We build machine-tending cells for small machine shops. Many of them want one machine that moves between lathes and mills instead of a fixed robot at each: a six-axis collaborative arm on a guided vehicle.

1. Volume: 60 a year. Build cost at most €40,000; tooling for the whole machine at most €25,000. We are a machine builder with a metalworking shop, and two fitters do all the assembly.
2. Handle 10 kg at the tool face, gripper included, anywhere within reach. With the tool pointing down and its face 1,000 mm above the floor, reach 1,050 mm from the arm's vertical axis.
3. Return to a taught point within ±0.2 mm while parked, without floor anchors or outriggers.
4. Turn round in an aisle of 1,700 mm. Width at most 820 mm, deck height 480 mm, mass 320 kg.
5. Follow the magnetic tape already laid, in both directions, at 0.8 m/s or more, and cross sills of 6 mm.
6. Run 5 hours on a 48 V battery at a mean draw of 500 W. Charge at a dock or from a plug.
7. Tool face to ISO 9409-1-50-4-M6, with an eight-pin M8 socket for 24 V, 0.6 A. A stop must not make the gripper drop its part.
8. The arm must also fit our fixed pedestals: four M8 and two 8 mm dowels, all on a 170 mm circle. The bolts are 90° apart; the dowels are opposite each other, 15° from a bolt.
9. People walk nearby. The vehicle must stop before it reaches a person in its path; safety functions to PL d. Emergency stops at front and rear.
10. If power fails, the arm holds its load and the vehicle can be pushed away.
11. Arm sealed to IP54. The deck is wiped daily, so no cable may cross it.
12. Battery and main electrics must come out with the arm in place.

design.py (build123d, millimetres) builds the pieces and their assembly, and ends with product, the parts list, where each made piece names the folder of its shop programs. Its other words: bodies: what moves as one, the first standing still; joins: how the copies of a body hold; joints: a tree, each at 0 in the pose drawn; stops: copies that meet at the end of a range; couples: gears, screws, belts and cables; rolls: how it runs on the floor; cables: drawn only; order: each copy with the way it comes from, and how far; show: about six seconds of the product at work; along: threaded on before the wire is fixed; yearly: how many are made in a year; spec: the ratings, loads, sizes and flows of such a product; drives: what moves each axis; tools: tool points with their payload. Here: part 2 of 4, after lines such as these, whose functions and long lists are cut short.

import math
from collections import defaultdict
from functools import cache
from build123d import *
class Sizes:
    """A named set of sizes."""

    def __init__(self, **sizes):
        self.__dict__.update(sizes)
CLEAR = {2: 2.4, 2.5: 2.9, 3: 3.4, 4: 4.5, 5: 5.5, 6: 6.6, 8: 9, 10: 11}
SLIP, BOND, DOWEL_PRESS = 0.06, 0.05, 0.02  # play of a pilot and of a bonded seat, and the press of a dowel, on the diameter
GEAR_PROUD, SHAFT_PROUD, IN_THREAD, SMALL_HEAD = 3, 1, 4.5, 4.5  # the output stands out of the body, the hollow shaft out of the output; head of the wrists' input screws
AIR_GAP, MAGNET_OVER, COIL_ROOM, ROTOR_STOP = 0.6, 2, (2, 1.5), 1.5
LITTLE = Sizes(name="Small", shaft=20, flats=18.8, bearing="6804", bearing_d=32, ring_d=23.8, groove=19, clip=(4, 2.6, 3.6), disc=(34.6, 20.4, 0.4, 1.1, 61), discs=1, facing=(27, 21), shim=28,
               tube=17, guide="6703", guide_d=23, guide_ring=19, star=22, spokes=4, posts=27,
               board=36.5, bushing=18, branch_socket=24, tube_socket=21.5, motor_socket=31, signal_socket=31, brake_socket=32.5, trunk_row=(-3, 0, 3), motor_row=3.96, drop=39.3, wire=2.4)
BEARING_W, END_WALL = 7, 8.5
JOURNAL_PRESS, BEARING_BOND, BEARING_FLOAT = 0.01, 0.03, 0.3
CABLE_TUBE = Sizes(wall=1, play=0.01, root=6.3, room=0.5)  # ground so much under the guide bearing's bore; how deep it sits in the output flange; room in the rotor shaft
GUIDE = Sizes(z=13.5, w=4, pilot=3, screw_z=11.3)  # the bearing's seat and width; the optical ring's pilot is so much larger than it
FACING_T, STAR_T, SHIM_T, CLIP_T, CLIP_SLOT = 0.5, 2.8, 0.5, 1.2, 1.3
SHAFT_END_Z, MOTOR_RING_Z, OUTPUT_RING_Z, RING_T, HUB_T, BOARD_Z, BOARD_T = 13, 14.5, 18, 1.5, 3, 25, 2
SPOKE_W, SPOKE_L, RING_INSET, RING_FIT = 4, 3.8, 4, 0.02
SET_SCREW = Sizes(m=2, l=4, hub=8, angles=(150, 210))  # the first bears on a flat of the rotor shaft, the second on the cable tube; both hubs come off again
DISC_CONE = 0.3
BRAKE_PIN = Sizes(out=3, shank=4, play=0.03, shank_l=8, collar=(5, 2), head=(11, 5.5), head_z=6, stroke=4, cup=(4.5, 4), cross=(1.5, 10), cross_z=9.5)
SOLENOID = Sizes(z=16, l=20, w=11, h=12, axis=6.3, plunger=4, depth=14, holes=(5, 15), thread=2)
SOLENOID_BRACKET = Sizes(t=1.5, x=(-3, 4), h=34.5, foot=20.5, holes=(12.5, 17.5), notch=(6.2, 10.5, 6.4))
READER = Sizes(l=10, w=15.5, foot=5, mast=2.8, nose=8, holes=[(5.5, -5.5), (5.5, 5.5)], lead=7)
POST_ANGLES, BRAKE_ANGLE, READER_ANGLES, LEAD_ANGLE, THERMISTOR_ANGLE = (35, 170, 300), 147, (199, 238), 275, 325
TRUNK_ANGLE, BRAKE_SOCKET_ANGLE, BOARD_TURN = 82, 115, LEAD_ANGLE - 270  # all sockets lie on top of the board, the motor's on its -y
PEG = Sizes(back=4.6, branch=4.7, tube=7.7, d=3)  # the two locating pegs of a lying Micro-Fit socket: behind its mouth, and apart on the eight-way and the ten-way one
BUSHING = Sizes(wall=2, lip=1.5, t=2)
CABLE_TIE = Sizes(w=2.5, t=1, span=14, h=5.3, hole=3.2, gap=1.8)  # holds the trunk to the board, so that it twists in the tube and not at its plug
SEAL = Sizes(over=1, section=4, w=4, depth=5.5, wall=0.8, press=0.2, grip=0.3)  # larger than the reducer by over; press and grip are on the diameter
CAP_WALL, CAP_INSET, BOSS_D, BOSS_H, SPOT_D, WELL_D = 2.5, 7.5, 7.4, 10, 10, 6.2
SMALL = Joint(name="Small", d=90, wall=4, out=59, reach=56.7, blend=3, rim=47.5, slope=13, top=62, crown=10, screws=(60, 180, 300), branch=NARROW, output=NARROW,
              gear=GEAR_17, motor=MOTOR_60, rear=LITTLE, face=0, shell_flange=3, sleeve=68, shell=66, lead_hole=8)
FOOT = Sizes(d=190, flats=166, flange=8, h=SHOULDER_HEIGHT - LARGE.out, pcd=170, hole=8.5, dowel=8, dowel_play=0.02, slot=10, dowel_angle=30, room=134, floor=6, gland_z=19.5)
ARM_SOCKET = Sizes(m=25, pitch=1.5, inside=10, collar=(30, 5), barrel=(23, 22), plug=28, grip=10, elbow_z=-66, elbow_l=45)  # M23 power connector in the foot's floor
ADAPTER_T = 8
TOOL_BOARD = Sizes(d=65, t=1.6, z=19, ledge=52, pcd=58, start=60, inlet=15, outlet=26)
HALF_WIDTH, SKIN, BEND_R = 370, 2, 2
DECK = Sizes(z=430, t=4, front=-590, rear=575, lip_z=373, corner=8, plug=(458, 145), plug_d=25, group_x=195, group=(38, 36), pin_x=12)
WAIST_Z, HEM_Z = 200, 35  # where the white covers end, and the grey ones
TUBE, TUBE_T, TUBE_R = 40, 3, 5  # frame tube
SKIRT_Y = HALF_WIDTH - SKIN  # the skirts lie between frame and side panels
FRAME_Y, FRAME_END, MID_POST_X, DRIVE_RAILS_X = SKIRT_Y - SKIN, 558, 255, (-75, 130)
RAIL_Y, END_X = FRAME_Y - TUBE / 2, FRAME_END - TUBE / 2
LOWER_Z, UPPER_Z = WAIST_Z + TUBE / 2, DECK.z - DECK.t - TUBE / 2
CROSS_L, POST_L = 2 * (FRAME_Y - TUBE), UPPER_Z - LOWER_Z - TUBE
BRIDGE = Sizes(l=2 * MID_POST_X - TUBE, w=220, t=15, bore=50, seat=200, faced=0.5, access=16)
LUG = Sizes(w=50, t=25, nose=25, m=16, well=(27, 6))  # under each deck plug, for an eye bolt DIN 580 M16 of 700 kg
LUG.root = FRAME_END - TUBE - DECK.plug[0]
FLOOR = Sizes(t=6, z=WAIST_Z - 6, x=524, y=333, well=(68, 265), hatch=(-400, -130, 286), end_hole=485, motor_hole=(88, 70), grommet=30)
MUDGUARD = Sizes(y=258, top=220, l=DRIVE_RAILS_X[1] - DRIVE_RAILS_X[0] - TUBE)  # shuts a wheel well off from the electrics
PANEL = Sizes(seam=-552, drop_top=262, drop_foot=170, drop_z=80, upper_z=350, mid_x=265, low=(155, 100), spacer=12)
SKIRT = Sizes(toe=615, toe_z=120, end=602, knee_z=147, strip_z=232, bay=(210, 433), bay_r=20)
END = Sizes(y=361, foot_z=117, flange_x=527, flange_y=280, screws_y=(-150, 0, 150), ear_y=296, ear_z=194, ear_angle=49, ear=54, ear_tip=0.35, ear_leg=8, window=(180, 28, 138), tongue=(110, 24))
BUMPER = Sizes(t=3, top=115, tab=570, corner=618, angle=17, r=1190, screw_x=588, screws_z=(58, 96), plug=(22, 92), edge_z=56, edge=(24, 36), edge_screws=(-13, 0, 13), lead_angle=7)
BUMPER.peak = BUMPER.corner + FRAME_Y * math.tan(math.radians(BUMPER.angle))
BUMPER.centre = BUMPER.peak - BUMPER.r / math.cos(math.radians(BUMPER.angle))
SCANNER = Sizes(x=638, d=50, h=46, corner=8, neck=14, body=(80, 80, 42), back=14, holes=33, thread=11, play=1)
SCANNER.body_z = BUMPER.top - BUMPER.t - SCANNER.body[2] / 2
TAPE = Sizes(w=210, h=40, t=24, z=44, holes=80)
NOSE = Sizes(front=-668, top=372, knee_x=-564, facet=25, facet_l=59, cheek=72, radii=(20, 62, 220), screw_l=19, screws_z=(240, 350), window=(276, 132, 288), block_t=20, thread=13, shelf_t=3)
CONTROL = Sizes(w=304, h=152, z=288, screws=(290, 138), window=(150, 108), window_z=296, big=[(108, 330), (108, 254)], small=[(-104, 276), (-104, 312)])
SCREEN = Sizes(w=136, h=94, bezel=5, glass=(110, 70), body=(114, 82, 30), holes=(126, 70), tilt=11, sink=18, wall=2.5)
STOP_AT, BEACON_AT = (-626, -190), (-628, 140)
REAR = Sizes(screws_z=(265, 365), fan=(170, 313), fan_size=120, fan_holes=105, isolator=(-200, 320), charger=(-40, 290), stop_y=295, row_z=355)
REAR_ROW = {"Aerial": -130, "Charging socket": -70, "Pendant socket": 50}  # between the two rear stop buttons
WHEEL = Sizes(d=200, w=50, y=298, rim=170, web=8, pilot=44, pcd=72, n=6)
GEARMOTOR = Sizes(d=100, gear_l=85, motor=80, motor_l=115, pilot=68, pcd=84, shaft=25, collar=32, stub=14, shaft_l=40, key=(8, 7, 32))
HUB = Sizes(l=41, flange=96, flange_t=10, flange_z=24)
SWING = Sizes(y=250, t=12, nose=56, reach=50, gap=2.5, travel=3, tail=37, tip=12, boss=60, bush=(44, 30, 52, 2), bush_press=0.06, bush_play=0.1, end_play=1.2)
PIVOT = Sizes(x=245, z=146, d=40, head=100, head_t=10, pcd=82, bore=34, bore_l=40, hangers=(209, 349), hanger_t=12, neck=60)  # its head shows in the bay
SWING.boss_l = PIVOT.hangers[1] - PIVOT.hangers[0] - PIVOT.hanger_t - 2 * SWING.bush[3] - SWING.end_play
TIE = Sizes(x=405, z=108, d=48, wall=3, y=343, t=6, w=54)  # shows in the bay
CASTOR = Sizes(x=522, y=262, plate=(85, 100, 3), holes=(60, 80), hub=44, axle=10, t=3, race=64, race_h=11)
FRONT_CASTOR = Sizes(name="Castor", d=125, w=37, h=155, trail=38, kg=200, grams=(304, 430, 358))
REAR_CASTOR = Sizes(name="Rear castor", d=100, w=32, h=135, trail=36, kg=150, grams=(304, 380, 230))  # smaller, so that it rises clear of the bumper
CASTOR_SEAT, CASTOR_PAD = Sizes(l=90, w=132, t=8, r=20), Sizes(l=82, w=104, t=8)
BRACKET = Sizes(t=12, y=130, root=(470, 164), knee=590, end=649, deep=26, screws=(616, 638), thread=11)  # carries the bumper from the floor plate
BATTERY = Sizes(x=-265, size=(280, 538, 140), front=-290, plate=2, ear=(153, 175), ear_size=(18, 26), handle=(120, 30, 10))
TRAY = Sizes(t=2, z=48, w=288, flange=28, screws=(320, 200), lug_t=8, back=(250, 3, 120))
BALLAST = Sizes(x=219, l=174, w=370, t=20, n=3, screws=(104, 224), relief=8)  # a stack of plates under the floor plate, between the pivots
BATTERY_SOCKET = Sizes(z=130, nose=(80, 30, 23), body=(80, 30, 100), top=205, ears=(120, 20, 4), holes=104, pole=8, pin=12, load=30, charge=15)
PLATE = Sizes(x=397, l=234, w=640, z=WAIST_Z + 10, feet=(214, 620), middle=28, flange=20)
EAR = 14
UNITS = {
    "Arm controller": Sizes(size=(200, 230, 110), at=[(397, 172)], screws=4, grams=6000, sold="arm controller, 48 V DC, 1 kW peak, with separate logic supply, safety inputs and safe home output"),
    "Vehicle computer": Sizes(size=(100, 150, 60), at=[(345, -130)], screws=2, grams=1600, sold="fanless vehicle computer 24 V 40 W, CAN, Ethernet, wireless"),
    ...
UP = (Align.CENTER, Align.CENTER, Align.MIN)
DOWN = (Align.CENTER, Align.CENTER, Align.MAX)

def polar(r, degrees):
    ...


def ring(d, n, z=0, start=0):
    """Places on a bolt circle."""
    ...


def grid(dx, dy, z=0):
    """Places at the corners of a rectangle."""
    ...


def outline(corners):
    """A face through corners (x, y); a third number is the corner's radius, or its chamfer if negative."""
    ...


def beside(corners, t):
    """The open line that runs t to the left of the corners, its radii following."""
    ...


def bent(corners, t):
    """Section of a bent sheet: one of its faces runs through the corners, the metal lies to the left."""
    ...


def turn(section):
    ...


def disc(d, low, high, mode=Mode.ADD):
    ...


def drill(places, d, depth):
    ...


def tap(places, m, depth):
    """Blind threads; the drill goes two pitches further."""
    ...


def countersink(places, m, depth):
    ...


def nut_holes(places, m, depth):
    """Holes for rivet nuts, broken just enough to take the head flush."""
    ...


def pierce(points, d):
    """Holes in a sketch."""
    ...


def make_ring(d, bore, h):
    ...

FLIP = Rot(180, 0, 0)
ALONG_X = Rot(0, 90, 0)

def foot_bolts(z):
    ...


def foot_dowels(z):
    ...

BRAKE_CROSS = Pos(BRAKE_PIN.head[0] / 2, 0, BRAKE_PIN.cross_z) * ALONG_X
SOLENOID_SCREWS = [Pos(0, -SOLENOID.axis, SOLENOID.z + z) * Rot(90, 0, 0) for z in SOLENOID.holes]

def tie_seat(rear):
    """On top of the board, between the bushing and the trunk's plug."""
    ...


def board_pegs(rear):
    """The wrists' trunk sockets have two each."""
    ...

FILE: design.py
@cache
def make_drive_board(rear):
    inward, right, left = SOLENOID_BRACKET.notch
    with BuildPart() as board:
        with BuildSketch():
            Circle(rear.board)
            pierce([(0, 0)], rear.bushing)
            pierce([polar(rear.posts, a - BOARD_TURN) for a in POST_ANGLES], 3.2)
            pierce([tuple((tie_seat(rear) * Pos(0, s * CABLE_TIE.span / 2)).position)[:2] for s in (-1, 1)], CABLE_TIE.hole)
            with Locations(Rot(0, 0, BRAKE_ANGLE - BOARD_TURN) * Pos(rear.star + BRAKE_PIN.out - inward, -right)):
                RectangleRounded(rear.board, right + left, 1, align=(Align.MIN, Align.MIN), mode=Mode.SUBTRACT)  # the solenoid stands through it
            if rear is LITTLE:
                pierce(board_pegs(rear), PEG.d)
                pierce([polar(SMALL.d / 2 - CAP_INSET, a - BOARD_TURN) for a in SMALL.screws], SPOT_D + 1)  # clears the cap's wells
        extrude(amount=BOARD_T)
    return board.part


@cache
def make_tool_board():
    with BuildPart() as board:
        with BuildSketch():
            Circle(TOOL_BOARD.d / 2)
            pierce(ring(TOOL_BOARD.pcd, 3, 0, TOOL_BOARD.start), 2.7)
        extrude(amount=TOOL_BOARD.t)
    return board.part


# ---------------------------------------------------------------- arm: bought units
@cache
def make_reducer_housing(gear):
    """Seat of the flange at z = 0, output toward -z."""
    with BuildPart() as case:
        turn(outline([(gear.shaft / 2 + 0.4, gear.depth), (gear.body / 2, gear.depth, -0.8), (gear.body / 2, 0), (gear.d / 2, 0), (gear.d / 2, -gear.flange, -0.3), (gear.body / 2, -gear.flange),
                      (gear.body / 2, GEAR_PROUD - gear.rise, -0.8), (gear.out_d / 2 + 0.4, GEAR_PROUD - gear.rise), (gear.out_d / 2 + 0.4, -2), (gear.shaft / 2 + 0.4, -2)]))
        drill(ring(gear.pcd, gear.n, 0, 15), CLEAR[gear.m], gear.flange)
    return case.part


@cache
def make_reducer_output(gear):
    with BuildPart() as output:
        turn(outline([(gear.shaft / 2 + 0.4, -2.3), (gear.out_d / 2, -2.3), (gear.out_d / 2, -gear.rise, -0.5), (gear.shaft / 2 + 0.4, -gear.rise)]))
        drill([at * FLIP for at in ring(gear.out_pcd, gear.out_n, -gear.rise)], gear.out_m, 1.5 * gear.out_m)
    return output.part


@cache
def make_wave_generator(gear):
    front = -gear.rise - SHAFT_PROUD
    end = front + gear.length
    with BuildPart() as shaft:
        turn(outline([(gear.bore / 2, front), (gear.shaft / 2, front), (gear.shaft / 2, gear.depth + 0.4), (gear.in_d / 2, gear.depth + 0.4), (gear.in_d / 2, end, -0.3), (gear.bore / 2, end)]))
        drill(ring(gear.in_pcd, 6, end), gear.in_m, IN_THREAD)
    return shaft.part


@cache
def make_stator(motor):
    with BuildPart() as stack:
        disc(motor.d, 0, motor.stack)
        Hole(motor.gap_d / 2)
        with PolarLocations(motor.gap_d / 2, motor.slots):
            Box(2.4, 1.2, motor.stack, align=UP, mode=Mode.SUBTRACT)  # slot mouths
    return stack.part


@cache
def make_windings(motor):
    outer, inner = motor.d / 2 - motor.rim, motor.gap_d / 2 + 1.3
    with BuildPart() as windings:
        for root, tip in ((0, -motor.coil), (motor.stack, motor.stack + motor.coil)):
            turn(outline([(inner, root), (outer, root), (outer, tip, -1.2), (inner, tip, -1.2)]))
            with Locations((0, 0, tip)):
                with PolarLocations((outer + inner) / 2, motor.slots):
                    Box(outer - inner + 2, 1, 1.5 * motor.coil, mode=Mode.SUBTRACT)  # between the coils
    return windings.part


@cache
def make_rotor(motor):
    with BuildPart() as rotor:
        disc(motor.gap_d - 2 * AIR_GAP, -MAGNET_OVER, motor.stack + MAGNET_OVER)
        Hole(motor.bore / 2)
        with Locations((0, 0, -MAGNET_OVER)):
            with PolarLocations(motor.gap_d / 2 - AIR_GAP, motor.poles):
                Box(4.5, 0.5, motor.stack + 2 * MAGNET_OVER, align=UP, mode=Mode.SUBTRACT)  # between the magnets
    return rotor.part


def make_inner_ring(rear):
    return make_ring(rear.ring_d, rear.shaft, BEARING_W)


def make_outer_ring(rear):
    return make_ring(rear.bearing_d, rear.ring_d + 0.2, BEARING_W)


def make_guide_inner_ring(rear):
    return make_ring(rear.guide_ring, rear.tube, GUIDE.w)


def make_guide_outer_ring(rear):
    return make_ring(rear.guide_d, rear.guide_ring + 0.2, GUIDE.w)


@cache
def make_disc_spring(rear, thin=None):
    """Drawn as it is pressed; free, it stands 0.5 higher, the small one 0.4 and the base's thin one 0.3."""
    outer, bore, full, *_ = rear.disc
    t, top = thin or full, DISC_CONE + full
    with BuildPart() as spring:
        turn(outline([(outer / 2, 0), (outer / 2, t), (bore / 2, top), (bore / 2, top - t)]))
    return spring.part


@cache
def make_circlip(rear):
    """DIN 471, sprung into its groove."""
    (lug, back, gap), inner = rear.clip, rear.groove / 2
    across = gap / 2 + 2
    with BuildPart() as clip:
        with BuildSketch() as flat:
            with Locations((0, 0.2 * back)):
                Circle(inner + 0.8 * back)
            with Locations((-across, -0.6 * inner), (across, -0.6 * inner)):
                Rectangle(4, inner + lug, align=(Align.CENTER, Align.MAX))
            Circle(inner + lug, mode=Mode.INTERSECT)
            Circle(inner, mode=Mode.SUBTRACT)
            Rectangle(gap, inner + 2 * lug, align=(Align.CENTER, Align.MAX), mode=Mode.SUBTRACT)
            fillet(flat.vertices(), 0.15 * back)
            pierce([(s * across, -math.sqrt((inner + lug - 2) ** 2 - across**2)) for s in (-1, 1)], 2)  # for the pliers
        extrude(amount=CLIP_T)
    return clip.part


def set_screw_seat(bore, z):
    """The rim of a hub, looking outward."""
    return Pos((bore + SET_SCREW.hub) / 2, 0, z) * ALONG_X


def output_ring_screw(rear):
    return set_screw_seat(rear.tube - CABLE_TUBE.play, OUTPUT_RING_Z + RING_T + HUB_T / 2)


def make_motor_ring(rear):
    return make_ring(2 * (rear.star - RING_INSET), rear.guide_d + GUIDE.pilot + BEARING_BOND, RING_T)


@cache
def make_output_ring(rear):
    """Its lip stands on the guide bearing's inner ring."""
    seat = rear.tube - CABLE_TUBE.play
    with BuildPart() as part:
        disc(2 * (rear.star - RING_INSET), OUTPUT_RING_Z, OUTPUT_RING_Z + RING_T)
        disc(seat + SET_SCREW.hub, OUTPUT_RING_Z, OUTPUT_RING_Z + RING_T + HUB_T)
        disc(rear.guide_ring, GUIDE.z + GUIDE.w, OUTPUT_RING_Z)
        Hole((seat + RING_FIT) / 2)
        drill([output_ring_screw(rear)], SET_SCREW.m, SET_SCREW.hub)
    return part.part


@cache
def make_reader(height):
    """Its nose reads the rim of a ring that lies at that height."""
    with BuildPart() as reader:
        Box(READER.l, READER.w, READER.foot, align=(Align.MIN, Align.CENTER, Align.MIN))
        Box(READER.mast, READER.nose, height + RING_T, align=(Align.MIN, Align.CENTER, Align.MIN))
        with Locations((0, 0, height)):
            Box(RING_INSET + 0.5, READER.nose, RING_T, align=(Align.MAX, Align.CENTER, Align.MIN))
        drill([Pos(*p, READER.foot) for p in READER.holes], CLEAR[2.5], READER.foot)
    return reader.part


@cache
def make_solenoid():
    s = SOLENOID
    with BuildPart() as coil:
        with Locations((0, -s.axis, s.z)):
            Box(s.w, s.h, s.l, align=(Align.CENTER, Align.MIN, Align.MIN))
        disc(s.plunger + 0.1, s.z, s.z + s.depth, Mode.SUBTRACT)
        drill(SOLENOID_SCREWS, 2, s.thread)
    return coil.part


@cache
def make_plunger():
    with BuildPart() as plunger:
        disc(SOLENOID.plunger, BRAKE_PIN.cross_z - 1.8, SOLENOID.z + SOLENOID.depth)
        drill([BRAKE_CROSS], BRAKE_PIN.cross[0] + 0.1, BRAKE_PIN.head[0])
    return plunger.part


@cache
def make_bushing(rear):
    r, b = rear.bushing / 2, BUSHING
    with BuildPart() as bushing:
        turn(outline([(r - b.wall, -b.t, 1.5), (r - 0.3, -b.t), (r + b.lip - 0.5, -0.4), (r + b.lip - 0.5, 0), (r, 0), (r, BOARD_T), (r + b.lip, BOARD_T), (r + b.lip, BOARD_T + b.t, 1), (r - b.wall, BOARD_T + b.t, 1.5)]))
    return bushing.part


@cache
def make_cable_tie():
    """Drawn closed, its tail cut off."""
    c = CABLE_TIE
    half = (c.span + c.t) / 2
    with BuildPart() as tie:
        extrude(Plane.YZ * outline([(-half, -BOARD_T - c.t, c.t), (half, -BOARD_T - c.t, c.t), (half, c.h + c.t, 3), (-half, c.h + c.t, 3)]), c.w / 2, both=True)
        extrude(Plane.YZ * outline([(c.t - half, -BOARD_T), (half - c.t, -BOARD_T), (half - c.t, c.h, 2), (c.t - half, c.h, 2)]), c.w / 2, both=True, mode=Mode.SUBTRACT)
    return tie.part


@cache
def make_seal(j):
    """Drawn free; its back is z = 0, and its lip leans toward the reducer."""
    outer, lip, heel, w, t = (j.seal_d + SEAL.press) / 2, (j.collar_d - SEAL.grip) / 2, j.collar_d / 2 + 1, SEAL.w, SEAL.wall
    with BuildPart() as seal:
        turn(outline([(heel, 0), (outer, 0), (outer, w, -0.3), (outer - t, w), (outer - t, t), (heel + t, t), (lip + t, w - 0.6), (lip, w - 1)]))
    return seal.part


@cache
def make_arm_socket():
    """Screwed into the foot's floor from below."""
    s = ARM_SOCKET
    with BuildPart() as part:
        disc(s.m, 0, s.inside)
        disc(s.collar[0], -s.collar[1], 0)
        disc(s.barrel[0], -s.barrel[1], 0)
    return part.part


@cache
def make_arm_plug():
    s = ARM_SOCKET
    with BuildPart() as plug:
        disc(s.plug, s.elbow_z - s.plug / 2, s.grip - s.barrel[1])
        with Locations(Pos(0, 0, s.elbow_z) * ALONG_X):
            Cylinder(s.barrel[0] / 2, s.elbow_l, align=UP)
        disc(s.barrel[0], -s.barrel[1], 0, Mode.SUBTRACT)
    return plug.part


@cache
def make_gland():
    with BuildPart() as gland:
        turn(outline([(0, -8), (6, -8), (6, 0), (9.5, 0), (9.5, 5), (8, 5), (8, 10), (10, 10), (10, 28, 3), (0, 28)]))
    return gland.part


@cache
def make_tool_socket():
    with BuildPart() as plug:
        turn(outline([(0, -10), (4, -10), (4, 0), (5, 0), (5, 4, -0.5), (2.8, 4), (2.8, 1), (0, 1)]))
    return plug.part


# ---------------------------------------------------------------- vehicle: welded frame
def frame_tube(length):
    """Lies along x about its middle."""
    with BuildSketch(Plane.YZ) as section:
        RectangleRounded(TUBE, TUBE, TUBE_R)
        RectangleRounded(TUBE - 2 * TUBE_T, TUBE - 2 * TUBE_T, TUBE_R - TUBE_T, mode=Mode.SUBTRACT)
    extrude(section.sketch, length / 2, both=True)


def side_faces(x):
    """Both sides, so that one piece serves left and right."""
    return [Pos(x, s * TUBE / 2, 0) * Rot(-90 * s, 0, 0) for s in (-1, 1)]


def under_face(x):
    return Pos(x, 0, -TUBE / 2) * FLIP


RAIL_SIDE_HOLES = [at for s in (-1, 1) for x in (END_X, PANEL.mid_x) for at in side_faces(s * x)]
CROSS_UNDER_HOLES = [under_face(y) for y in END.screws_y]
POST_MID = (LOWER_Z + UPPER_Z) / 2
POST_HOLES = [*side_faces(PANEL.upper_z - POST_MID), *(under_face(z - POST_MID) for z in REAR.screws_z)]


@cache
def make_lower_rail():
    with BuildPart() as rail:
        frame_tube(2 * FRAME_END)
        nut_holes(RAIL_SIDE_HOLES, 4, TUBE_T)
    return rail.part


@cache
def make_plain_rail(length):
    with BuildPart() as rail:
        frame_tube(length)
    return rail.part


@cache
def make_end_rail():
    with BuildPart() as rail:
        frame_tube(CROSS_L)
        nut_holes(CROSS_UNDER_HOLES, 5, TUBE_T)
    return rail.part


@cache
def make_post():
    with BuildPart() as post:
        frame_tube(POST_L)
        nut_holes(POST_HOLES, 4, TUBE_T)
    return post.part


def unit_place(at):
    x, y, *angle = at
    return Pos(x, y, PLATE.z + SKIN if x > MID_POST_X else WAIST_Z) * Rot(0, 0, sum(angle))


def unit_holes(unit):
    w, d, _ = unit.size
    return grid(w - 40, d + EAR) if unit.screws == 4 else [Pos(0, s * (d + EAR) / 2) for s in (-1, 1)]


def unit_screws(on_plate):
    """Where the electrics are screwed to their plate, or to the floor."""
    return [(p.X, p.Y) for unit in UNITS.values() for at in unit.at if (at[0] > MID_POST_X) == on_plate for p in ((unit_place(at) * h).position for h in unit_holes(unit))]


PLATE_FEET = [(PLATE.x + at.position.X, at.position.Y) for at in grid(*PLATE.feet)] + [(PLATE.x + s * PLATE.feet[0] / 2, PLATE.middle) for s in (-1, 1)]
GROMMETS = [(s * FLOOR.end_hole, 0) for s in (-1, 1)] + [(FLOOR.motor_hole[0], s * FLOOR.motor_hole[1]) for s in (-1, 1)]
TRAY_SCREWS = [(BATTERY.x + sx * TRAY.screws[0] / 2, k * TRAY.screws[1]) for sx in (-1, 1) for k in (-1, 0, 1)]
BALLAST_SCREWS = [(BALLAST.x + at.position.X, at.position.Y) for at in grid(*BALLAST.screws)]
DECK_SCREWS = [(s * DECK.group_x + at.position.X, at.position.Y) for s in (-1, 1) for at in grid(*DECK.group)] + [(s * DECK.group_x + DECK.pin_x - DECK.group[0] / 4, 0) for s in (-1, 1)]


@cache
def make_floor_plate():
    with BuildPart() as plate:
        with BuildSketch():
            RectangleRounded(2 * FLOOR.x, 2 * FLOOR.y, 4)
            with Locations((0, FLOOR.y), (0, -FLOOR.y)):
                RectangleRounded(2 * FLOOR.well[0], 2 * (FLOOR.y - FLOOR.well[1]), 8, mode=Mode.SUBTRACT)  # wheel wells
            with Locations((BATTERY.x, 0)):
                RectangleRounded(FLOOR.hatch[1] - FLOOR.hatch[0], 2 * FLOOR.hatch[2], 8, mode=Mode.SUBTRACT)
            with Locations((PIVOT.x, PIVOT.hangers[0]), (PIVOT.x, -PIVOT.hangers[0])):
                Rectangle(PIVOT.neck + 0.3, PIVOT.hanger_t + 0.3, mode=Mode.SUBTRACT)
            pierce(GROMMETS, FLOOR.grommet)
            pierce(unit_screws(False) + PLATE_FEET, 4)
            pierce(TRAY_SCREWS + BALLAST_SCREWS, 6)
        extrude(amount=FLOOR.t)
    return plate.part


@cache
def make_ballast_plate():
    """Its wider holes clear the screws and studs that end at the floor plate's underside."""
    with BuildPart() as plate:
        with BuildSketch():
            RectangleRounded(BALLAST.l, BALLAST.w, 5)
            pierce([(x - BALLAST.x, y) for x, y in BALLAST_SCREWS], CLEAR[6])
            pierce([(x - BALLAST.x, y) for x, y in unit_screws(False) + PLATE_FEET if abs(x - BALLAST.x) < BALLAST.l / 2 and abs(y) < BALLAST.w / 2], BALLAST.relief)
        extrude(amount=BALLAST.t)
    return plate.part


@cache
def make_bridge():
    with BuildPart() as bridge:
        with BuildSketch():
            RectangleRounded(BRIDGE.l, BRIDGE.w, 5)
            pierce([(0, 0)], BRIDGE.bore)
            pierce(foot_bolts(0), 8)
            pierce(foot_dowels(0), FOOT.dowel - DOWEL_PRESS)
            pierce(DECK_SCREWS, 5)
            pierce([(x, y) for x, y in unit_screws(False) if abs(x) < BRIDGE.l / 2 and abs(y) < BRIDGE.w / 2], BRIDGE.access)  # for a driver, over the brake chopper's screws
        extrude(amount=BRIDGE.t)
        drill([Pos(0, 0, BRIDGE.t)], BRIDGE.seat, BRIDGE.faced)
    return bridge.part


@cache
def make_lifting_lug():
    """Its top is z = 0, and it reaches along x to the end rail."""
    with BuildPart() as lug:
        with Locations((-LUG.nose, 0, 0)):
            Box(LUG.nose + LUG.root, LUG.w, LUG.t, align=(Align.MIN, Align.CENTER, Align.MAX))
        drill([Pos()], LUG.m, LUG.t)
        drill([Pos()], *LUG.well)
    return lug.part


@cache
def make_mudguard():
    """Drawn on the right; the rails close its ends and its outer side."""
    with BuildPart() as guard:
        extrude(Plane.YZ * bent([(MUDGUARD.y, WAIST_Z), (MUDGUARD.y, MUDGUARD.top, BEND_R), (FRAME_Y - TUBE, MUDGUARD.top)], SKIN), MUDGUARD.l / 2, both=True)
    return guard.part


@cache
def make_pivot_hanger():
    with BuildPart() as hanger:
        with BuildSketch():
            Circle(PIVOT.head / 2 - 1)
            Rectangle(PIVOT.neck, WAIST_Z - PIVOT.z, align=(Align.CENTER, Align.MIN))
            pierce([(0, 0)], PIVOT.d)
            pierce(ring(PIVOT.pcd, 4), 6)
        extrude(amount=PIVOT.hanger_t)
    return hanger.part


@cache
def make_tie_hanger():
    with BuildPart() as hanger:
        with BuildSketch():
            add(outline([(-TIE.w / 2, WAIST_Z - TIE.z), (-TIE.w / 2, -TIE.w / 2, TIE.w / 2), (TIE.w / 2, -TIE.w / 2, TIE.w / 2), (TIE.w / 2, WAIST_Z - TIE.z)]))
            pierce([(0, 0)], 10)  # vent
        extrude(amount=TIE.t)
    return hanger.part


def make_tie_tube():
    return make_ring(TIE.d, TIE.d - 2 * TIE.wall, 2 * TIE.y - TIE.t)


@cache
def make_castor_seat():
    half, h = CASTOR_SEAT.w / 2, FLOOR.z - FRONT_CASTOR.h
    with BuildPart() as seat:
        extrude(Plane.YZ * bent([(-half, h), (-half, 0, CASTOR_SEAT.r), (half, 0, CASTOR_SEAT.r), (half, h)], CASTOR_SEAT.t), CASTOR_SEAT.l / 2, both=True)
        drill(grid(*CASTOR.holes, CASTOR_SEAT.t), 8, CASTOR_SEAT.t)
    return seat.part


BRACKET_SCREWS = [Pos(x, BUMPER.top - BUMPER.t, BRACKET.t / 2) * Rot(-90, 0, 0) for x in BRACKET.screws]


@cache
def make_bumper_bracket():
    """It reaches from the floor plate under the end wall."""
    b, (x, low), top = BRACKET, BRACKET.root, BUMPER.top - BUMPER.t
    with BuildPart() as bracket:
        extrude(outline([(x, low, 4), (b.knee - 12, top - b.deep, 15), (b.end, top - b.deep, 6), (b.end, top, -2), (b.knee, top, 5), (FLOOR.x, FLOOR.z), (x, FLOOR.z)]), b.t)
        tap(BRACKET_SCREWS, 4, b.thread)
    return bracket.part


def nose_corners():
    """The whole nose in plan, from its seam on one side round the front to its seam on the other."""
    knee = Vector(NOSE.knee_x, HALF_WIDTH)
    cheek = knee - Vector(*polar(NOSE.facet_l, NOSE.facet))
    front_y = cheek.Y - (cheek.X - NOSE.front) * math.tan(math.radians(NOSE.cheek))
    half = [(PANEL.seam - 0.5, HALF_WIDTH), (knee.X, knee.Y, NOSE.radii[0]), (cheek.X, cheek.Y, NOSE.radii[1]), (NOSE.front, front_y, NOSE.radii[2])]
    return half + [(x, -y, *r) for x, y, *r in half[::-1]]


def on_facet(along, inward=0):
    """A point in plan on the flat between the nose's side and its cheek."""
    return Vector(NOSE.knee_x, HALF_WIDTH) - Vector(*polar(along, NOSE.facet)) + Vector(*polar(inward, NOSE.facet - 90))


def nose_screw(side, z, inward=0):
    p, way = on_facet(NOSE.screw_l, inward), polar(1, NOSE.facet + 90)
    return Location(Plane((p.X, side * p.Y, z), z_dir=(way[0], side * way[1], 0)))


@cache
def make_nose_block():
    a, b, c = on_facet(6, SKIN), on_facet(NOSE.screw_l + 12, SKIN), on_facet(NOSE.screw_l + 12, 22)
    with BuildPart() as block:
        extrude(outline([(-FRAME_END, FRAME_Y - TUBE_R - 2), (a.X, a.Y), (b.X, b.Y, 2), (c.X, c.Y, 2), (-FRAME_END, c.Y)]), NOSE.block_t)
        tap([nose_screw(1, NOSE.block_t / 2, SKIN)], 10, NOSE.thread)
    return block.part


# ---------------------------------------------------------------- vehicle: running gear
@cache
def make_swing_arm():
    """The wheel's axis is its origin. The two ends of its back are its stops under the floor plate; its tail passes over the tie tube to the rear castor."""
    px, pz, top, r = PIVOT.x, PIVOT.z - WHEEL.d / 2, FLOOR.z - SWING.gap - WHEEL.d / 2, SWING.nose
    under, end, stop = REAR_CASTOR.h + CASTOR_PAD.t - WHEEL.d / 2, CASTOR.x + CASTOR_PAD.l / 2 - 5, px + SWING.reach
    tail = [(TIE.x - 40, under, 20), (end, under, 2), (end, under + SWING.tip, 4), (TIE.x + 25, under + SWING.tail, 60), (stop + 4, top - 4, 4)]
    with BuildPart() as arm:
        with BuildSketch():
            add(outline([(-r, -r, r), (px - 70, -r, 40), *tail, (stop, top, 2), (px - SWING.reach, top, 2), (px - 95, r, 30), (-r, r, r)]))
            pierce([(0, 0)], GEARMOTOR.pilot + SLIP)
            pierce(ring(GEARMOTOR.pcd, 4, 0, 45), CLEAR[6])
            pierce([(px, pz)], SWING.boss + 0.3)
        extrude(amount=SWING.t)
    return arm.part


def boss_section():
    bore = SWING.bush[0] / 2 - 0.5
    return outline([(bore, 0, -1.3), (SWING.boss / 2, 0, -1), (SWING.boss / 2, SWING.boss_l, -1), (bore, SWING.boss_l, -1.3)])


@cache
def make_swing_boss():
    with BuildPart() as boss:
        turn(boss_section())
        drill([FLIP, Pos(0, 0, SWING.boss_l)], *SWING.bush[:2])
    return boss.part


@cache
def make_castor_pad():
    with BuildPart() as pad:
        with BuildSketch():
            RectangleRounded(CASTOR_PAD.l, CASTOR_PAD.w, 5)
            pierce(grid(*CASTOR.holes), 8)
        extrude(amount=CASTOR_PAD.t)
    return pad.part


def pivot_pin_section():
    r, end = PIVOT.d / 2 - 0.03, PIVOT.hangers[0] - PIVOT.hangers[1] - PIVOT.hanger_t - 2
    return outline([(0, end), (r, end, -1), (r, 0), (PIVOT.head / 2, 0, -0.5), (PIVOT.head / 2, PIVOT.head_t, -1), (PIVOT.bore / 2, PIVOT.head_t, -1), (PIVOT.bore / 2, 1),
                    (12.5, 1), (12.5, PIVOT.head_t - PIVOT.bore_l), (0, PIVOT.head_t - PIVOT.bore_l)])


@cache
def make_pivot_pin():
    with BuildPart() as pin:
        turn(pivot_pin_section())
        countersink(ring(PIVOT.pcd, 4, PIVOT.head_t), 6, PIVOT.head_t)
    return pin.part


def hub_section():
    r, bore, face = (WHEEL.pilot - SLIP) / 2, GEARMOTOR.shaft / 2 + 0.01, HUB.flange_z + HUB.flange_t
    return outline([(bore, 0, -0.5), (r, 0, -1), (r, HUB.flange_z, 2), (HUB.flange / 2, HUB.flange_z, -0.5), (HUB.flange / 2, face, -0.5), (r, face), (r, HUB.l, -0.8), (bore, HUB.l, -0.5)])


KEYWAY = GEARMOTOR.shaft / 2 + 3.3  # DIN 6885


@cache
def make_wheel_hub():
    with BuildPart() as hub:
        turn(hub_section())
        Box(KEYWAY, GEARMOTOR.key[0], HUB.l, align=(Align.MIN, Align.CENTER, Align.MIN), mode=Mode.SUBTRACT)
        drill(ring(WHEEL.pcd, WHEEL.n, HUB.flange_z + HUB.flange_t), 8, HUB.flange_t)
    return hub.part


@cache
def make_wheel_rim():
    """Its web seats on z = 0."""
    low, high = WHEEL.y - WHEEL.w / 2 - HUB_FACE, WHEEL.y + WHEEL.w / 2 - HUB_FACE
    with BuildPart() as rim:
        turn(outline([(WHEEL.pilot / 2, 0, -0.5), (WHEEL.rim / 2 - 7, 0, 4), (WHEEL.rim / 2 - 7, low), (WHEEL.rim / 2, low), (WHEEL.rim / 2, high), (WHEEL.rim / 2 - 7, high),
                      (WHEEL.rim / 2 - 7, WHEEL.web, 4), (WHEEL.pilot / 2, WHEEL.web)]))
        drill(ring(WHEEL.pcd, WHEEL.n, WHEEL.web), CLEAR[8], WHEEL.web)
    return rim.part


HUB_FACE = SWING.y + GEARMOTOR.stub + HUB.flange_z + HUB.flange_t


@cache
def make_wheel_tyre():
    with BuildPart() as tyre:
        turn(outline([(WHEEL.rim / 2, -WHEEL.w / 2), (WHEEL.d / 2, -WHEEL.w / 2, 5), (WHEEL.d / 2, WHEEL.w / 2, 5), (WHEEL.rim / 2, WHEEL.w / 2)]))
    return tyre.part


@cache
def make_gearmotor():
    g = GEARMOTOR
    with BuildPart() as case:
        disc(g.d, -g.gear_l, 0)
        disc(g.pilot, 0, 4)
        with BuildSketch(Plane.XY.offset(-g.gear_l)):
            RectangleRounded(g.motor, g.motor, 10)
        extrude(amount=-g.motor_l)
        with Locations(Pos(g.motor / 2, 0, 20 - g.gear_l - g.motor_l) * ALONG_X):
            Cylinder(10, 14, align=UP)  # keyed socket for power, brake and encoder
        drill([Pos(0, 0, 4)], g.collar + 0.2, 30)
        drill(ring(g.pcd, 4, 0, 45), 6, 12)
    return case.part


KEY_SEAT = Pos(GEARMOTOR.shaft / 2 - 4, 0, GEARMOTOR.stub + GEARMOTOR.shaft_l / 2) * ALONG_X


@cache
def make_gearmotor_shaft():
    g = GEARMOTOR
    with BuildPart() as shaft:
        turn(outline([(0, -25.5), (g.collar / 2, -25.5), (g.collar / 2, g.stub), (g.shaft / 2, g.stub), (g.shaft / 2, g.stub + g.shaft_l, -0.8), (0, g.stub + g.shaft_l)]))
        add(KEY_SEAT * make_key(), mode=Mode.SUBTRACT)
        drill([Pos(0, 0, g.stub + g.shaft_l)], 8, 20)
    return shaft.part


@cache
def make_key():
    with BuildPart() as key:
        with BuildSketch():
            SlotOverall(GEARMOTOR.key[2], GEARMOTOR.key[0])
        extrude(amount=GEARMOTOR.key[1])
    return key.part


@cache
def make_bush():
    """Pressed in, its bore closes to E10, which leaves the plastic room to swell."""
    seat, length, flange, t = SWING.bush
    d, bore = seat + SWING.bush_press, PIVOT.d + SWING.bush_play + SWING.bush_press
    with BuildPart() as bush:
        turn(outline([(bore / 2, t - length), (d / 2, t - length, -1), (d / 2, 0), (flange / 2, 0), (flange / 2, t), (bore / 2, t, -0.5)]))
    return bush.part


def castor_axle(size):
    return Pos(size.trail, 0, size.d / 2 - size.h) * Rot(90, 0, 0)


@cache
def make_castor_plate():
    t = CASTOR.plate[2]
    crown = -t - CASTOR.race_h - CASTOR.t - 0.2
    with BuildPart() as plate:
        with BuildSketch():
            RectangleRounded(*CASTOR.plate[:2], 7.5)
            pierce(grid(*CASTOR.holes), CLEAR[8])
        extrude(amount=-t)
        turn(outline([(0, -t), (23, -t), (29, -t - 4.5), (6, -t - 4.5), (6, crown), (9, crown), (6, crown - 3), (0, crown - 3)]))  # upper race and king pin
    return plate.part


@cache
def make_castor_fork(size):
    c, top = CASTOR, -CASTOR.plate[2] - CASTOR.race_h
    half, axle = c.hub / 2 + c.t, size.d / 2 - size.h
    with BuildPart() as fork:
        extrude(Plane.YZ * bent([(half, -size.h), (half, top, 6), (-half, top, 6), (-half, -size.h)], c.t), size.d, both=True)
        extrude(Plane.XZ * outline([(-c.race / 2, top), (c.race / 2, top), (size.trail + 16, axle - 13, 12), (size.trail - 10, axle - 13, 12), (-c.race / 2, top - 10)]), size.d, both=True, mode=Mode.INTERSECT)
        with Locations((0, 0, top)):
            Cone(c.race / 2, 29, 5, align=UP)  # lower race
        drill([Pos(0, 0, 0)], 12.2, 30)
        with Locations(castor_axle(size)):
            Cylinder(c.axle / 2, 2 * half + 14)
    return fork.part


@cache
def make_castor_wheel(size):
    c, r, half = CASTOR, size.d / 2, size.w / 2
    side = [(c.axle / 2 + 0.1, c.hub / 2 - 0.2), (11, c.hub / 2 - 0.2), (11, 7), (r - 17, 7), (r - 14, half), (r, half, 5)]
    with BuildPart() as wheel:
        turn(outline(side + [(x, -z, *f) for x, z, *f in side[::-1]]))
    return wheel.part


# ---------------------------------------------------------------- vehicle: covers
def foot_outline(grow=0):
    with BuildSketch() as sketch:
        Circle(FOOT.d / 2 + grow)
        Rectangle(FOOT.flats + 2 * grow, FOOT.flats + 2 * grow, mode=Mode.INTERSECT)
    return sketch.sketch


DECK_PLUGS = [(-DECK.plug[0], DECK.plug[1]), (DECK.plug[0], -DECK.plug[1])]

@cache
def make_deck():
    """Its top is z = 0."""
    with BuildPart() as deck:
        extrude(Plane.XZ * bent([(DECK.rear, 0), (DECK.front, 0, 2 * DECK.t), (DECK.front, DECK.lip_z - DECK.z)], DECK.t), SKIRT_Y, both=True)
        fillet(deck.edges().filter_by(Axis.Z).group_by(Axis.X)[-1], DECK.corner)
        extrude(foot_outline(0.5), -DECK.t, mode=Mode.SUBTRACT)
        drill([Pos(*p) for p in DECK_PLUGS], DECK.plug_d, DECK.t)
        countersink([Pos(*p) for p in DECK_SCREWS], 5, DECK.t)
    return deck.part


@cache
def make_adapter_plate():
    with BuildPart() as plate:
        extrude(foot_outline(), ADAPTER_T)
        drill([Pos(0, 0, ADAPTER_T)], BRIDGE.bore, ADAPTER_T)
        drill(foot_bolts(ADAPTER_T) + foot_dowels(ADAPTER_T), FOOT.hole, ADAPTER_T)
    return plate.part


POST_SCREWS, RAIL_SCREWS, SKIRT_SCREWS = ([(s * x, z) for s in (-1, 1) for x, z in row] for row in ([(END_X, PANEL.upper_z)], [(END_X, LOWER_Z), (PANEL.mid_x, LOWER_Z)], [PANEL.low]))


@cache
def make_side_panel():
    p = PANEL
    with BuildPart() as panel:
        with BuildSketch():
            add(outline([(p.seam, WAIST_Z, 2), (-p.drop_top, WAIST_Z, 2), (-p.drop_foot, p.drop_z, 3), (p.drop_foot, p.drop_z, 3), (p.drop_top, WAIST_Z, 2), (DECK.rear, WAIST_Z, 3),
                         (DECK.rear, DECK.z, DECK.corner), (DECK.front, DECK.z, 2 * DECK.t), (DECK.front, DECK.lip_z, 2), (p.seam, DECK.lip_z, 1)]))
            pierce(POST_SCREWS + RAIL_SCREWS + SKIRT_SCREWS, CLEAR[4])
        extrude(amount=SKIN)
    return panel.part


SKIRT_NUTS = [Pos(x, z, SKIN / 2) * face * Pos(0, 0, SKIN / 2) for x, z in SKIRT_SCREWS for face in (Location(), FLIP)]  # from both sides, so that one piece serves left and right
TOE_SCREWS = [(e * BUMPER.screw_x, z) for e in (-1, 1) for z in BUMPER.screws_z]


@cache
def make_skirt():
    """Its top strip lies behind the side panel and bridges the bay; the panel's screws clamp it to the lower rail"""
    s = SKIRT
    half = [(s.toe, HEM_Z, 2), (s.toe, s.toe_z, 2), (s.end, s.toe_z), (s.end, s.knee_z), (-PANEL.seam, WAIST_Z), (-PANEL.seam, s.strip_z, 2)]
    bay = [(s.bay[0], HEM_Z, 6), (s.bay[0], WAIST_Z, s.bay_r), (s.bay[1], WAIST_Z, s.bay_r), (s.bay[1], HEM_Z, 6)]
    with BuildPart() as skirt:
        with BuildSketch():
            add(outline(bay + half + [(-x, z, *r) for x, z, *r in half[::-1]]))
            pierce(RAIL_SCREWS, CLEAR[4])
            pierce(TOE_SCREWS, CLEAR[5])
        extrude(amount=SKIN)
        nut_holes(SKIRT_NUTS, 4, SKIN)
    return skirt.part


def ear_plane(side):
    """Across the bend of an end wall's corner: x runs out along the ear, y aft to fore, z along the bend."""
    a, b = Vector(SKIRT.end, side * END.y, SKIRT.knee_z), Vector(SKIRT.end, side * END.ear_y, END.ear_z)
    a, b = (a, b) if side > 0 else (b, a)
    along = (b - a).normalized()
    return Plane(a, x_dir=along.cross(Vector(-1, 0, 0)) * -1, z_dir=along), (b - a).length


@cache
def make_end_wall():
    """Drawn at the rear."""
    e, x, outer = END, SKIRT.end, BEND_R + SKIN
    half = [(e.tongue[0], e.tongue[1], 4), (e.tongue[0], e.foot_z, 3), (e.y, e.foot_z, 2), (e.y, SKIRT.knee_z), (e.ear_y, e.ear_z), (e.flange_y, e.ear_z), (e.flange_y, WAIST_Z + 1)]
    with BuildPart() as wall:
        extrude(Plane.XZ * bent([(x, e.tongue[1]), (x, WAIST_Z, outer), (e.flange_x, WAIST_Z)], SKIN), e.y, both=True)
        extrude(Plane.YZ.offset(x - SKIN) * outline(half + [(-y, z, *r) for y, z, *r in half[::-1]]), 100, both=True, mode=Mode.INTERSECT)
        for side in (-1, 1):  # the corners are folded back to three-sided facets
            plane, length = ear_plane(side)
            knee = outer * math.tan(math.radians(e.ear_angle / 2))
            reach = polar(e.ear, e.ear_angle)
            with BuildPart(mode=Mode.PRIVATE) as ear:
                extrude(plane * bent([(0, 0), (knee, 0, outer), (knee + reach[0], reach[1])], SKIN), length, dir=plane.z_dir)
                flat = Plane(plane.from_local_coords((knee, 0, 0)), x_dir=plane.z_dir, z_dir=plane.y_dir * reach[0] - plane.x_dir * reach[1])
                tip = length * (e.ear_tip if side > 0 else 1 - e.ear_tip)
                extrude(flat * outline([(0, -5), (length, -5), (length, e.ear_leg), (tip, e.ear, 2), (0, e.ear_leg)]), 20, both=True, mode=Mode.INTERSECT)
            add(ear.part)
        with BuildSketch(Plane.YZ.offset(x)):
            with Locations((0, e.window[2])):
                RectangleRounded(*e.window[:2], 4)
            with Locations((0, SCANNER.body_z)):
                RectangleRounded(*(size + 4 * SCANNER.play for size in SCANNER.body[1:]), 3)
            with Locations((-TAPE.holes, TAPE.z), (TAPE.holes, TAPE.z)):
                Circle(CLEAR[4] / 2)
        extrude(amount=-SKIN, mode=Mode.SUBTRACT)
        drill([Pos(END_X, y, WAIST_Z) for y in e.screws_y], CLEAR[5], SKIN)
    return wall.part


def bumper_corners():
    b, y = BUMPER, FRAME_Y
    return [(b.tab, -y), (b.corner, -y, 2 * b.t), (b.peak, 0, b.r), (b.corner, y, 2 * b.t), (b.tab, y)]


def on_bumper(angle, z, inward=0):
    """A place on the bumper's curved face, looking out."""
    return Pos(BUMPER.centre, 0, z) * Rot(0, 0, angle) * Pos(BUMPER.r - inward, 0, 0) * ALONG_X


BUMPER_SCREWS = [Pos(BUMPER.screw_x, s * FRAME_Y, z) * Rot(-90 * s, 0, 0) for s in (-1, 1) for z in BUMPER.screws_z]


@cache
def make_bumper():
    """Drawn at the rear."""
    b = BUMPER
    with BuildPart() as bumper:
        extrude(Plane.XY.offset(HEM_Z) * bent(bumper_corners(), b.t), b.top - HEM_Z)
        nut_holes(BUMPER_SCREWS, 5, b.t)
        drill([on_bumper(a, b.edge_z) for a in b.edge_screws], CLEAR[5], 2 * b.t)
        drill([on_bumper(b.lead_angle, b.edge_z)], 10, 2 * b.t)
        drill([on_bumper(0, b.plug[1])], b.plug[0], 2 * b.t)
    return bumper.part


SHELF_SCREWS = [(x, s * BRACKET.y) for s in (-1, 1) for x in BRACKET.screws]
SCANNER_SCREWS = [(SCANNER.x, s * SCANNER.holes) for s in (-1, 1)]


@cache
def make_bumper_shelf():
    inner = beside(bumper_corners(), BUMPER.t)
    with BuildPart() as shelf:
        with BuildSketch():
            add(outline([(SKIRT.end + 2, inner[0][1]), *inner[1:-1], (SKIRT.end + 2, inner[-1][1])]))
            with Locations((SCANNER.x, 0)):
                RectangleRounded(SCANNER.d + SCANNER.play, SCANNER.d + SCANNER.play, SCANNER.corner, mode=Mode.SUBTRACT)
        extrude(amount=BUMPER.t)
        countersink([Pos(*p, BUMPER.t) for p in SHELF_SCREWS + SCANNER_SCREWS], 4, BUMPER.t)
    return shelf.part


@cache
def make_safety_edge():
    b, (deep, high) = BUMPER, BUMPER.edge
    with BuildPart() as edge:
        section = outline([(b.r, -high / 2), (b.r + deep, -high / 2, 0.45 * high), (b.r + deep, high / 2, 0.45 * high), (b.r, high / 2)])
        revolve(Pos(b.centre, 0, b.edge_z) * Rot(0, 0, -b.angle) * (Plane.XZ * section), Axis((b.centre, 0, 0), (0, 0, 1)), 2 * b.angle)
        drill([on_bumper(a, b.edge_z, 0.1) * FLIP for a in b.edge_screws], 5, 9)
    return edge.part


def on_front(y, z, out=0):
    """A place on the nose's flat front, looking forward; its x runs to the left, its y up."""
    return Location(Plane((NOSE.front - out, y, z), x_dir=(0, -1, 0), z_dir=(-1, 0, 0)))


NOSE_NUTS = [on_front(0, CONTROL.z) * at for at in grid(*CONTROL.screws)]


@cache
def make_nose_wall():
    with BuildPart() as wall:
        extrude(Plane.XY.offset(WAIST_Z + 1) * bent(nose_corners(), SKIN), NOSE.top - WAIST_Z - 1)
        with BuildSketch(Plane(on_front(0, NOSE.window[2]))):
            RectangleRounded(*NOSE.window[:2], 12)
        extrude(amount=-SKIN, mode=Mode.SUBTRACT)
        nut_holes(NOSE_NUTS, 4, SKIN)
        drill([nose_screw(s, z) for s in (-1, 1) for z in NOSE.screws_z], CLEAR[10], SKIN)
    return wall.part


@cache
def make_nose_shelf():
    inner, back = beside(nose_corners(), SKIN)[2:-2], on_facet(10, SKIN)
    with BuildPart() as shelf:
        with BuildSketch():
            add(outline([(back.X, back.Y), *inner, (back.X, -back.Y)]))
            pierce([STOP_AT, BEACON_AT], 22.3)
        extrude(amount=NOSE.shelf_t)
    return shelf.part


def button_holes():
    pierce([(-y, z - CONTROL.z) for y, z in CONTROL.big], 22.3)
    pierce([(-y, z - CONTROL.z) for y, z in CONTROL.small], 16.2)


@cache
def make_control_panel():
    with BuildPart() as panel:
        with BuildSketch():
            RectangleRounded(CONTROL.w, CONTROL.h, 5)
            with Locations((0, CONTROL.window_z - CONTROL.z)):
                RectangleRounded(*CONTROL.window, 2, mode=Mode.SUBTRACT)
            button_holes()
            pierce(grid(*CONTROL.screws), CLEAR[4])
        extrude(amount=SKIN)
    return panel.part


SCREEN_SEAT = Pos(0, CONTROL.window_z - CONTROL.z, -SCREEN.sink) * Rot(-SCREEN.tilt, 0, 0)


@cache
def make_screen_pocket():
    """Lies behind the control panel, under the buttons' nuts, and holds the screen leaning back."""
    (w, h), t, rise = CONTROL.window, SCREEN.wall, CONTROL.window_z - CONTROL.z
    with BuildPart() as pocket:
        with Locations((0, rise, 0)):
            Box(w + 2 * t, h + 2 * t, 3 * SCREEN.sink, align=DOWN)
        split(bisect_by=Plane(SCREEN_SEAT * Pos(0, 0, -t)))
        with BuildSketch():
            RectangleRounded(NOSE.window[0] - 20, NOSE.window[1] - 3, 12)
            button_holes()
        extrude(amount=-t)
        with BuildPart(mode=Mode.SUBTRACT):
            with Locations((0, rise, 0)):
                Box(w, h, 3 * SCREEN.sink, align=DOWN)
            split(bisect_by=Plane(SCREEN_SEAT))
        with Locations(SCREEN_SEAT):
            Box(SCREEN.body[0] + 1, SCREEN.body[1] + 1, t, align=DOWN, mode=Mode.SUBTRACT)
        drill([SCREEN_SEAT * at for at in grid(*SCREEN.holes)], CLEAR[3], t)
    return pocket.part


REAR_SCREWS = [(s * RAIL_Y, z) for s in (-1, 1) for z in REAR.screws_z]


@cache
def make_rear_cover():
    with BuildPart() as cover:
        with BuildSketch():
            with Locations((0, WAIST_Z + 1)):
                RectangleRounded(2 * SKIRT_Y - 1, DECK.z - DECK.t - WAIST_Z - 2, 3, align=(Align.CENTER, Align.MIN))
            pierce(REAR_SCREWS, CLEAR[4])
            with Locations(REAR.fan):
                with GridLocations(0, 12, 1, 8):
                    SlotOverall(90, 7, mode=Mode.SUBTRACT)
                pierce(grid(REAR.fan_holes, REAR.fan_holes), CLEAR[4])
            pierce([REAR.isolator, (-REAR.stop_y, REAR.row_z), (REAR.stop_y, REAR.row_z), (REAR_ROW["Charging socket"], REAR.row_z)], 22.3)
            pierce([(REAR_ROW[piece], REAR.row_z) for piece in ("Aerial", "Pendant socket")], 16.2)
            with Locations(REAR.charger):
                pierce([(0, 0)], 30)
                pierce([(-50, 0), (50, 0)], CLEAR[4])
        extrude(amount=SKIN)
    return cover.part


# ---------------------------------------------------------------- vehicle: electrics
@cache
def make_battery_tray():
    t, half, h = TRAY.t, TRAY.w / 2, FLOOR.z - TRAY.z
    section = bent([(-half - TRAY.flange, h - t), (-half, h - t, t), (-half, 0, 2 * t), (half, 0, 2 * t), (half, h - t, t), (half + TRAY.flange, h - t)], t)
    with BuildPart() as tray:
        extrude(Plane.XZ.offset(-BATTERY.front) * section, sum(TRAY.back[:2]) - BATTERY.front, dir=(0, 1, 0))
        drill([Pos(x - BATTERY.x, y, h) for x, y in TRAY_SCREWS], CLEAR[6], t)
    return tray.part


@cache
def make_drawer_back():
    with BuildPart() as plate:
        with BuildSketch():
            Rectangle(TRAY.w - 2 * TRAY.t, TRAY.back[2])
            RectangleRounded(BATTERY_SOCKET.nose[0] + 1, BATTERY_SOCKET.nose[1] + 1, 3, mode=Mode.SUBTRACT)
            pierce([(s * BATTERY_SOCKET.holes / 2, 0) for s in (-1, 1)], 4)
        extrude(amount=TRAY.back[1])
    return plate.part


@cache
def make_drawer_lug():
    with BuildPart() as lug:
        Box(*BATTERY.ear_size, TRAY.lug_t, align=UP)
        Hole(3)
    return lug.part


PLATE_NUTS = [Pos(*p, SKIN) for p in unit_screws(True)]


@cache
def make_electrical_plate():
    front, back, outer = PLATE.x - PLATE.l / 2, PLATE.x + PLATE.l / 2, BEND_R + SKIN
    with BuildPart() as plate:
        extrude(Plane.XZ * bent([(front, PLATE.flange), (front, 0, outer), (back, 0, outer), (back, PLATE.flange)], SKIN), PLATE.w / 2, both=True)
        drill([Pos(*p, SKIN) for p in PLATE_FEET], CLEAR[4], SKIN)
        drill([Pos(FLOOR.end_hole, 0, SKIN)], FLOOR.grommet + 10, SKIN)
        nut_holes(PLATE_NUTS, 4, SKIN)
    return plate.part


@cache
def make_grommet():
    r = FLOOR.grommet / 2
    with BuildPart() as grommet:
        turn(outline([(r - 3, -2.5, 1), (r - 0.3, -2.5), (r + 1, -0.5), (r + 1, 0), (r, 0), (r, FLOOR.t), (r + 3, FLOOR.t), (r + 3, FLOOR.t + 2.5, 1.5), (r - 3, FLOOR.t + 2.5, 1)]))
    return grommet.part


SOCKET_H = 8


@cache
def make_unit(name):
    """A case on a base with two ears; its sockets stand in a row on top."""
    w, d, h = UNITS[name].size
    with BuildPart() as unit:
        with BuildSketch():
            RectangleRounded(w, d, 4)
        extrude(amount=h)
        Box(w - 8, d + 2 * EAR, SKIN, align=UP)
        with Locations((0, 0, h)):
            Box(w - 8, 16, SOCKET_H, align=UP)
        drill([at * Pos(0, 0, SKIN) for at in unit_holes(UNITS[name])], CLEAR[4], SKIN)
    return unit.part


BATTERY_FLOOR = TRAY.z + TRAY.t
SOCKET_SEAT = Pos(0, sum(TRAY.back[:2]), BATTERY_SOCKET.z) * Rot(-90, 0, 0)
SOCKET_POLES = [Pos(k * x, 0) for x in (BATTERY_SOCKET.load, BATTERY_SOCKET.charge) for k in (-1, 1)]
BATTERY_EARS = [Pos(s * BATTERY.ear[0], BATTERY.front - BATTERY.plate, BATTERY.ear[1]) * Rot(90, 0, 0) for s in (-1, 1)]


@cache
def make_battery():
    """Drawn at its height in the vehicle: a case with a front plate, two ears and a handle."""
    b, (w, d, h), (grip, out, bar) = BATTERY, BATTERY.size, BATTERY.handle
    with BuildPart() as battery:
        with BuildSketch(Plane.XY.offset(BATTERY_FLOOR)):
            with Locations((0, b.front)):
                RectangleRounded(w, d, 4, align=(Align.CENTER, Align.MIN))
        extrude(amount=h)
        with BuildSketch(Plane.XZ.offset(-b.front)):
            with Locations((0, BATTERY_FLOOR + h / 2)):
                Rectangle(w, h)
            with Locations((0, b.ear[1])):
                RectangleRounded(2 * b.ear[0] + b.ear_size[0], b.ear_size[1], 4)
        extrude(amount=b.plate)
        with BuildSketch(Plane.XY.offset(BATTERY_FLOOR + h / 2)):
            add(outline([(-grip / 2 - bar, b.front), (-grip / 2 - bar, b.front - out - bar, bar + 4), (grip / 2 + bar, b.front - out - bar, bar + 4), (grip / 2 + bar, b.front),
                         (grip / 2, b.front), (grip / 2, b.front - out, 4), (-grip / 2, b.front - out, 4), (-grip / 2, b.front)]))
        extrude(amount=bar / 2, both=True)
        drill(BATTERY_EARS, CLEAR[6], b.plate)
        with Locations(SOCKET_SEAT):
            Box(*(size + 1 for size in BATTERY_SOCKET.nose), align=DOWN, mode=Mode.SUBTRACT)  # shrouded contacts for load, charger and monitor
        drill([SOCKET_SEAT * at for at in SOCKET_POLES], BATTERY_SOCKET.pole, BATTERY_SOCKET.nose[2] + BATTERY_SOCKET.pin + 1)
    return battery.part


@cache
def make_socket_pole():
    """A pin, and the bar that leads up from it to its terminal."""
    s = BATTERY_SOCKET
    with BuildPart() as pole:
        with Locations((0, s.z - s.top, s.body[1] / 2)):
            Box(s.pole + 2, s.top - s.z + s.pole, s.pole / 2, align=(Align.CENTER, Align.MIN, Align.CENTER))
        disc(s.pole, -s.nose[2] - s.pin, s.body[1] / 2)
        chamfer(pole.edges().group_by(Axis.Z)[0], 1)
    return pole.part


@cache
def make_battery_socket():
    """Its nose floats and finds the pack; its terminals stand up through the floor plate."""
    s = BATTERY_SOCKET
    with BuildPart() as part:
        with BuildSketch():
            RectangleRounded(*s.nose[:2], 3)
        extrude(amount=-s.nose[2])
        chamfer(part.edges().group_by(Axis.Z)[0], 2)
        Box(*s.ears, align=UP)
        with Locations((0, s.z - s.top, 0)):
            Box(s.body[0], s.body[2], s.body[1], align=(Align.CENTER, Align.MIN, Align.MIN))
        drill([Pos(k * s.holes / 2, 0, s.ears[2]) for k in (-1, 1)], CLEAR[4], s.ears[2])
        with Locations(*SOCKET_POLES):
            add(make_socket_pole(), mode=Mode.SUBTRACT)
    return part.part


SCANNER_THREADS = [Pos(0, y) for _, y in SCANNER_SCREWS]


@cache
def make_scanner():
    """The top of its body is z = 0."""
    s = SCANNER
    with BuildPart() as scanner:
        with BuildSketch():
            with Locations((-s.back, 0)):
                RectangleRounded(*s.body[:2], s.corner)
        extrude(amount=-s.body[2])
        with BuildSketch():
            RectangleRounded(s.d, s.d, s.corner)
        extrude(amount=BUMPER.t + s.neck)
        turn(outline([(0, 0), (s.d / 2 - 1, 0), (s.d / 2 - 1, BUMPER.t + s.h, 3), (0, BUMPER.t + s.h)]))
        drill(SCANNER_THREADS, 4, s.thread)
    return scanner.part


@cache
def make_tape_sensor():
    with BuildPart() as sensor:
        with BuildSketch():
            RectangleRounded(TAPE.w, TAPE.h, 3)
        extrude(amount=-TAPE.t)
        drill([Pos(s * TAPE.holes, 0) for s in (-1, 1)], 4, 8)
    return sensor.part


@cache
def make_screen_case():
    with BuildPart() as screen:
        with BuildSketch():
            RectangleRounded(SCREEN.w, SCREEN.h, 3)
        extrude(amount=SCREEN.bezel)
        Box(*SCREEN.body, align=DOWN)
        with Locations((0, 0, SCREEN.bezel)):
            Box(*SCREEN.glass, 1.5, align=DOWN, mode=Mode.SUBTRACT)
        drill([at * FLIP for at in grid(*SCREEN.holes)], 3, SCREEN.bezel - 0.8)
    return screen.part


@cache
def make_screen_glass():
    with BuildPart() as glass:
        with Locations((0, 0, SCREEN.bezel - 1.5)):
            Box(*SCREEN.glass, 1, align=UP)
    return glass.part


@cache
def make_panel_part(head, high, m, deep):
    """A button, lamp, switch or aerial on a threaded barrel; the panel's face is z = 0."""
    with BuildPart() as part:
        turn(outline([(0, -deep), (m / 2 - 2, -deep), (m / 2 - 2, -13), (m / 2, -13), (m / 2, 0), (head / 2, 0), (head / 2, high, min(high / 3, 3)), (head / 2 - 3.5, high), (head / 2 - 3.5, high - 0.6), (0, high - 0.6)]))
    return part.part


@cache
def make_panel_nut(m):
    with BuildPart() as nut:
        with BuildSketch():
            RegularPolygon(m / 2 + 2, 6, major_radius=False)
            pierce([(0, 0)], m)
        extrude(amount=-4)
    return nut.part


STOP = Sizes(collar=29.5, collar_h=8, head=40, rise=32, stem=18, travel=4, deep=47)


@cache
def make_stop_body():
    with BuildPart() as body:
        turn(outline([(0, -STOP.deep), (10, -STOP.deep), (10, -13), (11, -13), (11, 0), (STOP.collar / 2, 0), (STOP.collar / 2, STOP.collar_h, 1),
                      (STOP.stem / 2 + 0.15, STOP.collar_h), (STOP.stem / 2 + 0.15, -STOP.travel), (0, -STOP.travel)]))
    return body.part


@cache
def make_stop_head():
    under = STOP.collar_h + STOP.travel
    with BuildPart() as head:
        turn(outline([(0, 0), (STOP.stem / 2, 0), (STOP.stem / 2, under), (STOP.head / 2, under, 1.5), (STOP.head / 2, STOP.rise, 5), (0, STOP.rise)]))
    return head.part


@cache
def make_fan():
    with BuildPart() as fan:
        with BuildSketch():
            RectangleRounded(REAR.fan_size, REAR.fan_size, 6)
            pierce([(0, 0)], REAR.fan_size - 4)
            pierce(grid(REAR.fan_holes, REAR.fan_holes), 4)
            Circle(20)
            with PolarLocations(38, 7):
                Rectangle(42, 12)
        extrude(amount=-25)
    return fan.part


GUARD_WIRE = 1.6


@cache
def make_fan_guard():
    with BuildPart() as guard:
        with BuildSketch():
            for r in range(REAR.fan_size // 2 - 3, 0, -10):
                Circle(r)
                Circle(r - GUARD_WIRE, mode=Mode.SUBTRACT)
            with PolarLocations(REAR.fan_holes / math.sqrt(2), 4, 45):
                Circle(4.5)
                Rectangle(REAR.fan_holes / math.sqrt(2) - 6, GUARD_WIRE, align=(Align.MAX, Align.CENTER))
            pierce(grid(REAR.fan_holes, REAR.fan_holes), CLEAR[4])
        extrude(amount=GUARD_WIRE)
    return guard.part


FILTER = Sizes(size=124, t=8, face=2, open=98, slats=7)


@cache
def make_fan_filter():
    f = FILTER
    with BuildPart() as frame:
        with BuildSketch():
            RectangleRounded(f.size, f.size, 6)
            RectangleRounded(f.open, f.open, 12, mode=Mode.SUBTRACT)
            pierce(grid(REAR.fan_holes, REAR.fan_holes), CLEAR[4])
        extrude(amount=f.t)
        with Locations((0, 0, f.t)):
            with GridLocations(0, 12, 1, f.slats):
                Box(f.open + 2, f.face, f.face, align=DOWN)
    return frame.part


@cache
def make_charging_contacts():
    with BuildPart() as block:
        with BuildSketch():
            RectangleRounded(120, 50, 5)
        extrude(amount=12)
        with Locations((-25, 0, 12), (25, 0, 12)):
            Box(36, 36, 2, align=UP)
        with Locations((0, 0, 12)):
            Box(6, 20, 1, align=UP)  # the pilot makes last and breaks first
        drill([Pos(s * 50, 0) * FLIP for s in (-1, 1)], 4, 9)
    return block.part


# ---------------------------------------------------------------- where the copies go, and in which order
PLACES, BODIES, SCREWS = defaultdict(list), defaultdict(list, chassis=[]), {}
JOINS, JOINTS, COUPLES, DRIVES, STOPS, WHEELS, CABLES = [], [], [], [], [], [], []
STANDARDS = {"Cap": "ISO4762", "Button": "ISO7380", "Black button": "ISO7380", "Countersunk": "ISO10642", "Set": "ISO4026"}
WORLD = Location()


def point(frame, *p):
    return [round(v, 4) for v in (frame * Pos(*p)).position]


def way(frame, *v):
    return [round(c, 6) for c in ((frame * Pos(*v)).position - frame.position).normalized()]


def copy_of(piece, at, body):
    PLACES[piece].append(at)
    BODIES[body].append(f"{piece}-{len(PLACES[piece])}")
    return BODIES[body][-1]


def join(a, others, kind):
    JOINS.extend([a, b, kind] for b in ([others] if isinstance(others, str) else others))


def hinge(name, on, moves, frame, **more):
    JOINTS.append({"name": name, "type": "hinge", "on": on, "moves": moves, "at": point(frame, 0, 0, 0), "axis": way(frame, 0, 0, 1), **more})
